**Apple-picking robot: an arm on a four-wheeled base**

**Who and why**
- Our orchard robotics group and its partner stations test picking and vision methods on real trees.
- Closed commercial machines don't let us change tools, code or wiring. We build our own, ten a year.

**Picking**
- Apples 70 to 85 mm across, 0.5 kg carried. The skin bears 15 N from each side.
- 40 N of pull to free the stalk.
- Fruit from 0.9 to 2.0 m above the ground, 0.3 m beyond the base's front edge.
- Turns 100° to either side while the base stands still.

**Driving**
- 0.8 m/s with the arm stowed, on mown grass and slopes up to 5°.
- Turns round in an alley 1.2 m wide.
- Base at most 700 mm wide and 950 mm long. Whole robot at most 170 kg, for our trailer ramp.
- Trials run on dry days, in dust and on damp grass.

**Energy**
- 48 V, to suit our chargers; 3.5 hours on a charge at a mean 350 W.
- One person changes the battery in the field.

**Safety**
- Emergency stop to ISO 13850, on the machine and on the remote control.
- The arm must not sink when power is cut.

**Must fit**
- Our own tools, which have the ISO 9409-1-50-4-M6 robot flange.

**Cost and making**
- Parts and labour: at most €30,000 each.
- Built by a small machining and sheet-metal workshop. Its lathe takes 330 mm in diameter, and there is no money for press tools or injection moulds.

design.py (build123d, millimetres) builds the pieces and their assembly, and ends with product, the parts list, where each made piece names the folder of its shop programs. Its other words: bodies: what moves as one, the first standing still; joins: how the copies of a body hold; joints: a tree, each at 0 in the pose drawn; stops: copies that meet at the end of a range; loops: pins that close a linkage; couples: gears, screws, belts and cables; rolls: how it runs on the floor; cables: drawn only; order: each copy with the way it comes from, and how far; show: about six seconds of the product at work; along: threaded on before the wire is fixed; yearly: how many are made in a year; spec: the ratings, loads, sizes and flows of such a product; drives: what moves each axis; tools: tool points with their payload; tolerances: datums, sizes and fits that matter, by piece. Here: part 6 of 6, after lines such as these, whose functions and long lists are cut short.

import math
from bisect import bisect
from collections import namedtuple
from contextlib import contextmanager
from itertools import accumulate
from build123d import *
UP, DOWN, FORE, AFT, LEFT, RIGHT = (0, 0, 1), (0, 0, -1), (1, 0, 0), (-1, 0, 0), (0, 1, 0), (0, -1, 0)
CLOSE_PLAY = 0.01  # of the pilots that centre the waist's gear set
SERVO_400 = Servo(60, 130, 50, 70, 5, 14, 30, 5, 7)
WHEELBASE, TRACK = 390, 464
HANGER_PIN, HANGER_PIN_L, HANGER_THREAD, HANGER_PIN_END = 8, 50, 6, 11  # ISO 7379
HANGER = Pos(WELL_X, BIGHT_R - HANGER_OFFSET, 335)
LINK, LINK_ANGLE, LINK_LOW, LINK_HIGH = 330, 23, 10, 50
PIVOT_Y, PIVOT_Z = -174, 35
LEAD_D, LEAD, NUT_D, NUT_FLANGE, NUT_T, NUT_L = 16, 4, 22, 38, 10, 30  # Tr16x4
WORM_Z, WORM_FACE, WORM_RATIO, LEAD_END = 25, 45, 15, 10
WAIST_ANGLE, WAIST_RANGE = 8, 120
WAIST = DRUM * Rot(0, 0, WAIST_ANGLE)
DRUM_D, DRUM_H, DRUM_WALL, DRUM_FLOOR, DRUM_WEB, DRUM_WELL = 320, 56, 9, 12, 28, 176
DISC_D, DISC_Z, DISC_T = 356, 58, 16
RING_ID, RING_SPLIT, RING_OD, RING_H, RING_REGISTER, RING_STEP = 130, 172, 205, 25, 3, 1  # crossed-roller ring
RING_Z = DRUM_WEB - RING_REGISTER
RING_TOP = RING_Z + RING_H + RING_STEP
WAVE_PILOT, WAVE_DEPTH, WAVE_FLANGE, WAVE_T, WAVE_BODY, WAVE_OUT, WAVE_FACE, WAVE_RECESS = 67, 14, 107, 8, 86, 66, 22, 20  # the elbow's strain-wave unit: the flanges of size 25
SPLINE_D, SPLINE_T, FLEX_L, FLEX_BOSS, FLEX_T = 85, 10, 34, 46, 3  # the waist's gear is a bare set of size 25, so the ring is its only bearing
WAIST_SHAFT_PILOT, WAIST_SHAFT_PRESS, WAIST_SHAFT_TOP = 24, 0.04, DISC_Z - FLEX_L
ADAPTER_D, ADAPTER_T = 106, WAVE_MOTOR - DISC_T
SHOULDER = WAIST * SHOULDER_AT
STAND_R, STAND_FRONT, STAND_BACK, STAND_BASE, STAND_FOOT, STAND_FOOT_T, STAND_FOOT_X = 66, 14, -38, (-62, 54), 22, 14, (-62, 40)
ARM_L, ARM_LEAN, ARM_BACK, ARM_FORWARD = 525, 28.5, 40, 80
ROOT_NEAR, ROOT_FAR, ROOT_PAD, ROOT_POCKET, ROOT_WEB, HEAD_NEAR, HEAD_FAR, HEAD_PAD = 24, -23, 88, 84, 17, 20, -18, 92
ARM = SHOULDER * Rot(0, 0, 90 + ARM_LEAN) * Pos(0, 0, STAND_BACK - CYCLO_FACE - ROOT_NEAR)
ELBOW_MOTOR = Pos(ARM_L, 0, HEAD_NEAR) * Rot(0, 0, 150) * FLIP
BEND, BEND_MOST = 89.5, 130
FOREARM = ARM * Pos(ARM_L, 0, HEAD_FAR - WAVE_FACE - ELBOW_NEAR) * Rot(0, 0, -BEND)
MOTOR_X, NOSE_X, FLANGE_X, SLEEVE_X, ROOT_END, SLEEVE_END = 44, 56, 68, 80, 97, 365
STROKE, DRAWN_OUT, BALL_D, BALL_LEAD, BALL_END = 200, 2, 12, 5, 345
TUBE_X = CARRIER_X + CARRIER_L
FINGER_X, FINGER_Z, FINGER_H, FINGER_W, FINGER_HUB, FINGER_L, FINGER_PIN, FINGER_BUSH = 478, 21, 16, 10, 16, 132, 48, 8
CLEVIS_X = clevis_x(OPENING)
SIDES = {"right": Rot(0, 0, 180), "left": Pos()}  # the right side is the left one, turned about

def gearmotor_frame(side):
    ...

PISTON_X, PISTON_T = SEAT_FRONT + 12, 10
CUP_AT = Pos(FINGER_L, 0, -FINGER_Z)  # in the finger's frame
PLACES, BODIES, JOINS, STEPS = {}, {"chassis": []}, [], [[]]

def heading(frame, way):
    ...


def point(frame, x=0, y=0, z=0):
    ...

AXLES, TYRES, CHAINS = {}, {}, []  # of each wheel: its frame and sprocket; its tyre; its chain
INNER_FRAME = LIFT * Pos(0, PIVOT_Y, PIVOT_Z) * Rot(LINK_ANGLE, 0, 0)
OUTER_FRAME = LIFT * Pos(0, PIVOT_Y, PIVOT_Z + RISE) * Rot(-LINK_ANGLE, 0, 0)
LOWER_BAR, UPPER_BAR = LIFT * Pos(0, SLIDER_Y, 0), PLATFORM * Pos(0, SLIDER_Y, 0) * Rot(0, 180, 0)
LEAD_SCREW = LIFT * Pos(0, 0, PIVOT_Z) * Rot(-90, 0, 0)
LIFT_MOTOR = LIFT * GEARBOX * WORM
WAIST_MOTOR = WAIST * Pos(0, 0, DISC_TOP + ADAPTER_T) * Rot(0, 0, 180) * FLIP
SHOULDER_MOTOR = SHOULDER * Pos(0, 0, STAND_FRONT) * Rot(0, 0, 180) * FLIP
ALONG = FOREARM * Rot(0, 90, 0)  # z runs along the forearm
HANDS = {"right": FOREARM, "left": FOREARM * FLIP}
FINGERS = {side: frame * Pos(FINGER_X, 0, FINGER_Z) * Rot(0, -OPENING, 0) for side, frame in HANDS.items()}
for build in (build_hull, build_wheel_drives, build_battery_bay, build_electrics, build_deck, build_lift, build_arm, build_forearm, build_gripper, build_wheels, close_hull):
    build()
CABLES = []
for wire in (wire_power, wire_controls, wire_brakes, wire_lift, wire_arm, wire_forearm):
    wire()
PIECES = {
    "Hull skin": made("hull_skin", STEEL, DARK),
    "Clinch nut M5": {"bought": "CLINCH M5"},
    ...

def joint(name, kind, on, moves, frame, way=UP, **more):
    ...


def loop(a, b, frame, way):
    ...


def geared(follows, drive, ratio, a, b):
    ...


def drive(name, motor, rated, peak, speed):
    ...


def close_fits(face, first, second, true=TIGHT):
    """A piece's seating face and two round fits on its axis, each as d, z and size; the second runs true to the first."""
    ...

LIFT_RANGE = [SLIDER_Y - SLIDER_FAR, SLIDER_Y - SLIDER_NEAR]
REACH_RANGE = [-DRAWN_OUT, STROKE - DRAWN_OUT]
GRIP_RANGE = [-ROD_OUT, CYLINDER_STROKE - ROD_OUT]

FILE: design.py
JOINTS = [
    *[joint(wheel, "hinge", "chassis", wheel, Pos(*point(frame, z=TRACK / 2)), LEFT) for wheel, (frame, _) in AXLES.items()],
    *[joint(f"{side} gearmotor", "hinge", "chassis", f"{side} gearmotor", Pos(*point(gearmotor_frame(side))), LEFT) for side in SIDES],
    joint("hanger", "hinge", "chassis", "hanger", HANGER * Pos(-HANGER_PIN_L / 2, 0, 0), AFT, slack=True),
    # The lift's joint is its driven crossbar, whose 113 of travel raise the platform by 195.
    joint("lift", "slide", "chassis", "lower carriage", LOWER_BAR * Pos(0, 0, PIVOT_Z), RIGHT, range=LIFT_RANGE),
    joint("lift screw", "hinge", "chassis", "lift screw", LEAD_SCREW),
    joint("lift rotor", "hinge", "chassis", "lift rotor", LIFT_MOTOR),
    joint("outer frame pivot", "hinge", "lower carriage", "outer frame", OUTER_FRAME * Pos(0, LINK, 0), FORE),
    joint("platform pivot", "hinge", "outer frame", "platform", OUTER_FRAME, FORE),
    joint("inner frame pivot", "hinge", "chassis", "inner frame", INNER_FRAME, FORE),
    joint("upper carriage", "slide", "platform", "upper carriage", UPPER_BAR * Pos(0, 0, PIVOT_Z), RIGHT, range=LIFT_RANGE),
    # Waist, shoulder and elbow have the controller's ranges; their stops stand just beyond them.
    joint("waist", "hinge", "platform", "turntable", WAIST * Pos(0, 0, RING_TOP), range=[-WAIST_RANGE - WAIST_ANGLE, WAIST_RANGE - WAIST_ANGLE]),
    joint("waist rotor", "hinge", "turntable", "waist rotor", WAIST_MOTOR),
    joint("shoulder", "hinge", "turntable", "upper arm", SHOULDER * Pos(0, 0, STAND_BACK), range=[-ARM_FORWARD - ARM_LEAN, ARM_BACK - ARM_LEAN]),
    joint("shoulder rotor", "hinge", "turntable", "shoulder rotor", SHOULDER_MOTOR),
    joint("elbow", "hinge", "upper arm", "forearm", ARM * Pos(ARM_L, 0, HEAD_FAR), range=[BEND - BEND_MOST, BEND]),
    joint("elbow rotor", "hinge", "upper arm", "elbow rotor", ARM * ELBOW_MOTOR),
    joint("reach", "slide", "forearm", "inner tube", ALONG * Pos(0, 0, TUBE_X), range=REACH_RANGE),
    joint("forearm rotor", "hinge", "forearm", "forearm rotor", ALONG * Pos(0, 0, ROOT_END)),
    joint("grip", "slide", "inner tube", "piston", ALONG * Pos(0, 0, PISTON_X), range=GRIP_RANGE),
    *[joint(f"{side} finger", "hinge", "inner tube", f"{side} finger", finger, RIGHT) for side, finger in FINGERS.items()],
    *[joint(f"{side} link", "hinge", "piston", f"{side} link", hand * Pos(CLEVIS_X, FINGER_H / 2, 0), LEFT) for side, hand in HANDS.items()],
]

product = {
    "name": "Apple-picking robot: five-axis arm on a four-wheeled base",
    "yearly": 10,
    "pieces": PIECES,
    "bodies": BODIES,
    "joins": JOINS,
    "joints": JOINTS,
    "loops": [
        loop("inner frame", "outer frame", INNER_FRAME * Pos(0, LINK / 2, 0), FORE),
        loop("inner frame", "upper carriage", INNER_FRAME * Pos(0, LINK, 0), FORE),
        *[loop(f"{side} link", f"{side} finger", finger * Pos(FINGER_PIN, FINGER_H / 2, 0), LEFT) for side, finger in FINGERS.items()],
    ],
    "couples": [
        *[{"follows": shaft, "drive": wheel, "between": [twin, AXLES[wheel][1]], "belt": chain} for wheel, shaft, twin, chain in CHAINS if "rear" in wheel],
        *[{"follows": wheel, "drive": shaft, "between": [AXLES[wheel][1], twin], "belt": chain} for wheel, shaft, twin, chain in CHAINS if "front" in wheel],
        geared("lift screw", "lift", 360 / LEAD, "Lead screw", "Lead nut"),
        geared("lift rotor", "lift screw", WORM_RATIO, "Worm", "Worm wheel"),
        geared("waist rotor", "waist", -100, "Waist reducer wave generator", "Waist reducer flexspline"),
        geared("shoulder rotor", "shoulder", 121, "Shoulder reducer input", "Shoulder reducer output"),
        geared("elbow rotor", "elbow", 80, "Elbow reducer wave generator", "Elbow reducer flexspline"),
        geared("forearm rotor", "reach", -360 / BALL_LEAD, "Ball screw", "Ball nut"),
    ],
    "stops": [
        {"joint": "lift", "at": LIFT_RANGE[0], "between": ["Lead nut-1", "End block-1"]},
        {"joint": "lift", "at": LIFT_RANGE[1], "between": ["Lower crossbar-1", "Thrust block-1"]},
        {"joint": "reach", "at": REACH_RANGE[0], "between": ["Ball nut-1", "Bearing keeper-1"]},
        {"joint": "reach", "at": REACH_RANGE[1], "between": ["Nut carrier-1", "Mouth plate-1"]},
        *[{"joint": "grip", "at": end, "between": ["Piston rod-1", "Air cylinder-1"]} for end in GRIP_RANGE],
    ],
    "drives": [
        # Each gearmotor drives both wheels of its side, by two chains; it is listed at the rear one
        # The robot is rated for slopes of 5 degrees; past 7 the tilt sensor stops it, and lift and arm may only draw in. It runs at 0.94 m/s, with ramps of 1.5 m/s2,
        # only while the lift's low switch and the waist's home switch are made and the arm is folded: it then takes 0.39 g to tip it, or 0.30 g on the slope,
        # and the brakes alone give 60 N m, or 0.22 g. In any other pose it creeps at 0.15 m/s, with ramps of 0.3 m/s2: the worst pose stands to 14 degrees,
        # and on the slope it takes 9 J to overturn it, of which a dead stop has 1.7.
        *[{"joint": f"{side} rear wheel", "by": [f"Wheel gearmotor-{k}", f"Wheel gearmotor shaft-{k}"], "rated": 82, "peak": 130, "speed": 300, "brake": True} for k, side in enumerate(SIDES, 1)],
        drive("lift", "Lift motor", 3500, 7000, 13),
        drive("waist", "Waist motor", 87, 200, 60),
        drive("shoulder", "Shoulder motor", 200, 400, 45),
        drive("elbow", "Elbow motor", 75, 175, 60),
        drive("reach", "Forearm motor", 170, 500, 150),
        {"joint": "grip", "by": ["Air cylinder-1", "Piston rod-1"], "rated": 118, "peak": 118, "speed": 30},
    ],
    # Both cups carry the fruit; it is listed on one
    "tools": [{"on": "Finger cup lining-1", "at": point(FINGERS["right"] * CUP_AT), "payload_kg": 0.5}],
    "rolls": {"along": [1, 0, 0], "wheels": [[wheel, tyre] for wheel, tyre in TYRES.items()]},

    # The waist's flexspline and circular spline must lie within 0.03 of each other.
    "tolerances": {
        "Drum": close_fits((RING_OD / 2 - 3, 0, RING_Z), (RING_OD, RING_Z + 1, "H7"), (WAIST_SHAFT_PILOT, DRUM_FLOOR - 3, "H6")),
        "Waist shaft": close_fits((FLEX_BOSS / 2 - 1, 0, DRUM_FLOOR), (WAIST_SHAFT_PILOT + WAIST_SHAFT_PRESS, DRUM_FLOOR - 3, "h6"), (WAVE_RECESS - CLOSE_PLAY, WAIST_SHAFT_TOP + 1, "h6")),
        "Disc": close_fits((RING_ID / 2 + 3, 0, RING_TOP), (RING_ID - CLOSE_PLAY, RING_TOP - 1, "h7"), (WAVE_PILOT, DISC_Z + 2, "H6")),
        "Motor adapter": close_fits((ADAPTER_D / 2 - 2, 0, 0), (WAVE_PILOT - CLOSE_PLAY, -0.5, "h6"), (SERVO_400.spigot, ADAPTER_T - 2, "H6"), 0.03),
    },
    "cables": CABLES,
    "order": STEPS[0],
    "show": [
        {"move": {"roll": 300}, "seconds": 1},
        {"move": {"lift": 50, "waist": -30, "shoulder": -45, "elbow": 30, "grip": GRIP_RANGE[1]}, "seconds": 1.6},
        {"move": {"reach": 190}, "seconds": 0.9},
        {"move": {"grip": GRIP_RANGE[0]}, "seconds": 0.4},
        {"move": {"reach": 0}, "seconds": 0.8},
        {"move": {"lift": 0, "waist": 60, "shoulder": -35, "elbow": -25}, "seconds": 1.4},
        {"move": {"grip": GRIP_RANGE[1]}, "seconds": 0.4},
    ],
    "spec": {
        "grams": 134000, "volts": 48, "watts": 350, "run_hours": 3.5, "use": "vehicle, outdoor",
        "loads": [{"on": f"Finger cup-{k}", "newtons": 20, "way": heading(FOREARM, FORE)} for k in (1, 2)],
    },
}
